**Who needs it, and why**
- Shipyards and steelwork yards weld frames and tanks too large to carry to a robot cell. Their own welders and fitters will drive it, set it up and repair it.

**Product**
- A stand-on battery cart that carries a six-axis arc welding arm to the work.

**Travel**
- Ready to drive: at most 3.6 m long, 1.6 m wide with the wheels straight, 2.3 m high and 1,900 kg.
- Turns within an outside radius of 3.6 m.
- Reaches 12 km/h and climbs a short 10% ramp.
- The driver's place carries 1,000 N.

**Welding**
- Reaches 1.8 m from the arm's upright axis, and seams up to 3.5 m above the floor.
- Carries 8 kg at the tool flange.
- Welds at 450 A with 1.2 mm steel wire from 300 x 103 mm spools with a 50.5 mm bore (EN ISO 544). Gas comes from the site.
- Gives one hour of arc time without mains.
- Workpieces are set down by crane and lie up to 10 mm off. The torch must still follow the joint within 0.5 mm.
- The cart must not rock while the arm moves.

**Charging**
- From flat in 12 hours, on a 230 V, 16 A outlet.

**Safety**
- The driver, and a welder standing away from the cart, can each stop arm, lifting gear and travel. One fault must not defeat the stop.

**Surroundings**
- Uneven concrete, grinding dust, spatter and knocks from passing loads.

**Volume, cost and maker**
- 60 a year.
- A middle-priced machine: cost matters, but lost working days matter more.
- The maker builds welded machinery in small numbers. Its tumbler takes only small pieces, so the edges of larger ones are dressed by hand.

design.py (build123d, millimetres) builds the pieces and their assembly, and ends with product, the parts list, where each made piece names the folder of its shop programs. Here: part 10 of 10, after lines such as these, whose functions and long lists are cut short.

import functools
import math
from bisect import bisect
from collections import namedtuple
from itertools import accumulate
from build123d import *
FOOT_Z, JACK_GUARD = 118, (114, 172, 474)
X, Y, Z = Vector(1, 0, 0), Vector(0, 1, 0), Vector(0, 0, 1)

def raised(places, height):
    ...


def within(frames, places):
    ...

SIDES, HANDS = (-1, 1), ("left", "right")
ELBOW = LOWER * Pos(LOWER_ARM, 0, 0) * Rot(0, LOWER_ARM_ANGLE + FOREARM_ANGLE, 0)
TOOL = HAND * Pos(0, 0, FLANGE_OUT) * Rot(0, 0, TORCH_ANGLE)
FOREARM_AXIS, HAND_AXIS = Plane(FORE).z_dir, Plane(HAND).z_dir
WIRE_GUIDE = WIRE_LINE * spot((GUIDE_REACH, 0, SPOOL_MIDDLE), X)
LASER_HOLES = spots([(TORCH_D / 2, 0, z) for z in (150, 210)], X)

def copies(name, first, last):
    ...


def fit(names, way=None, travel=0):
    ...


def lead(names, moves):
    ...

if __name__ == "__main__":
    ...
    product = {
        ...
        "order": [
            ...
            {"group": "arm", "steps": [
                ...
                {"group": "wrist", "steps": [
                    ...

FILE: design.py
                    {"group": "J6 servo", "steps": [
                        fit(["Wrist servo housing-3"]), fit(["Wrist stator-3", "Wrist windings-3"], -FOREARM_AXIS, 64),
                        {"group": "J6 rotor", "steps": [
                            fit(["Wrist servo shaft-3"]), fit(["Wrist magnet rotor-3"], -FOREARM_AXIS, 104),
                            fit(["Wrist servo front bearing inner ring-3", "Wrist servo front bearing outer ring-3"], FOREARM_AXIS, 65),
                            fit(["Wrist servo rear bearing inner ring-3", "Wrist servo rear bearing outer ring-3"], -FOREARM_AXIS, 65)]},
                        fit(["@J6 rotor"], -FOREARM_AXIS, 124), fit(["Wrist servo shim-3"], -FOREARM_AXIS, 65), fit(["Wrist servo shield-3"], -FOREARM_AXIS, 65),
                        fit(["Key 2-3"], Plane(ELBOW).z_dir, 10), fit(["Wrist brake-3", "Wrist brake disc-3"], -FOREARM_AXIS, 50), fit(copies("Wrist brake screw", 7, 9), -FOREARM_AXIS, 30),
                        fit(["Encoder-6", "Encoder disc-6"], -FOREARM_AXIS, 20), fit(copies("Encoder screw", 11, 12), -FOREARM_AXIS, 20), fit(["Wrist servo cap-3"], -FOREARM_AXIS, 40),
                        fit(copies("Wrist servo tie screw", 9, 12), -FOREARM_AXIS, 25), fit(["Straight motor socket-2"], -FOREARM_AXIS, 45), fit(["Wrist servo seal-3"], FOREARM_AXIS, 45),
                        fit(["Key 3-3"], Plane(ELBOW).z_dir, 10), fit(["J6 hypoid pinion-1"], FOREARM_AXIS, 30), fit(["Set screw-8"], Y, 15),
                        fit(["Pinion spacer-2"], FOREARM_AXIS, 125), fit(["Wrist pinion bearing inner ring-2", "Wrist pinion bearing outer ring-2"], FOREARM_AXIS, 110), fit(["Pinion nut-2"], FOREARM_AXIS, 95)]},
                    fit(["Pinion needle bearing-2"], -FOREARM_AXIS, 95), fit(["Pinion shim-2"], -FOREARM_AXIS, 40), fit(["@J6 servo"], -FOREARM_AXIS, 130),
                    fit(copies("Cap screw 4x16", 21, 24), -FOREARM_AXIS, 30)]},
                fit(copies("Small dowel", 1, 2), FOREARM_AXIS, 20), fit(["@wrist"], FOREARM_AXIS, 130),
                fit(copies("Wrist screw", 1, 4), FOREARM_AXIS, 40), fit(["Wrist lid-1"], Y, 20), fit(copies("Wrist lid screw", 1, 4), Y, 25),
                fit(copies("Grease plug", 9, 10), Y, 15)]},
            fit(["@arm"], Z, 60), lead(copies("Arm foot bolt", 1, 2), [50 * Z, -200 * X]), lead(["Arm foot bolt-3"], [50 * Z, 120 * X, -700 * Y]),
            lead(["Arm foot bolt-4"], [50 * Z, 120 * X, 700 * Y]), fit(["Base cover-1"], -Y, 195), fit(copies("Cap screw 5x14", 10, 13), -Y, 80),
            {"group": "spool holder", "steps": [
                fit(["Spool bracket-1"]), fit(["Spool guard-1"], -Y, 20), fit(["Spool hub-1"], -Y, 145), fit(copies("Spool screw", 1, 3), Y, 30), fit(["Conduit holder-1"], Plane(WIRE_GUIDE).z_dir, 25),
                fit(["Panel nut-11"], -Plane(WIRE_GUIDE).z_dir, 15)]},
            fit(["@spool holder"], -Y, 40), fit(copies("Cap screw 8x20", 15, 17), -Y, 35), fit(["Spool lid-1"], -Y, 80), fit(["Spool nut-1"], -Y, 25), lead(["Feeder arm-1"], [-20 * Y]),
            fit(copies("Cap screw 8x20", 18, 20), -Y, 35),
            {"group": "feeder", "steps": [
                fit(["Feeder case-1"]), fit(["Signal socket-1"], FOREARM_AXIS, 30), fit(["Panel nut-12"], -FOREARM_AXIS, 25),
                {"group": "wire drive", "steps": [fit(["Wire drive-1", "Feed roll-1"]), fit(["Drive insulator-1"], -Plane(ELBOW).z_dir, 20), fit(copies("Button screw 5x12", 9, 12), -Plane(ELBOW).z_dir, 25)]},
                lead(["@wire drive"], [80 * Plane(ELBOW).x_dir, 220 * Plane(ELBOW).z_dir]), fit(["Socket bush-1"], FOREARM_AXIS, 40), fit(["Feed controller-1"], Plane(ELBOW).z_dir, 210),
                fit(["Gas valve-1"], Plane(ELBOW).z_dir, 210),
                fit(copies("Button screw 5x10", 15, 22), -Plane(ELBOW).z_dir, 20), fit(["Feeder grommet-1"], -FOREARM_AXIS, 15), fit(["Rivet nut 5-1"], -Y, 20), fit(["Rivet nut 5-2"], Y, 20)]},
            fit(["@feeder"], Plane(ELBOW).z_dir, 220), fit(copies("Button screw 6x12", 15, 18), Plane(ELBOW).z_dir, 210), fit(["Feeder lid-1"], Plane(ELBOW).z_dir, 210),
            fit(["Feeder knob-1"], -Y, 35), fit(["Feeder knob-2"], Y, 35), fit(["Small dowel-3"], HAND_AXIS, 15), fit(["Torch insulator-1"], HAND_AXIS, 20),
            {"group": "torch", "steps": [fit(["Torch body-1", "Torch neck-1"]), fit(["Small dowel-4"], -HAND_AXIS, 15), lead(copies("Insulating sleeve", 1, 6), [262 * HAND_AXIS, -300 * Y])]},
            fit(["@torch"], HAND_AXIS, 20),
            lead(copies("Cap screw 4x25", 17, 22), [262 * HAND_AXIS, -300 * Y]), fit(["Seam finder-1"], Plane(TOOL).x_dir, 20),
            fit(["Seam finder screw-1"], Plane((raised(within(TOOL, LASER_HOLES), 30))[0]).z_dir, 50),
            fit(["Seam finder screw-2"], Plane((raised(within(TOOL, LASER_HOLES), 30))[1]).z_dir, 50),
        ],
        "show": [
            {"move": {"roll": 250, "steering wheel": 340, "steering": 30}, "seconds": 0.6},
            {"move": {"roll": 500, "steering wheel": 0, "steering": 0}, "seconds": 0.6},
            {"move": {f"{hand} {end} jack": FOOT_Z for hand in HANDS for end in ("front", "rear")}, "seconds": 0.6},
            {"move": {"lift": 200, "J2": 50, "J3": 45, "J5": 40}, "seconds": 1.6},
            {"move": {"J1": 50, "J2": 85, "J3": 50, "J4": 30, "J5": 70, "J6": -60}, "seconds": 1.2},
            {"move": {"J1": 90, "J4": -30, "J6": 60, "wire feed": 1440}, "seconds": 1.8, "steady": True},
        ],
        "spec": {"grams": 1700000},
    }
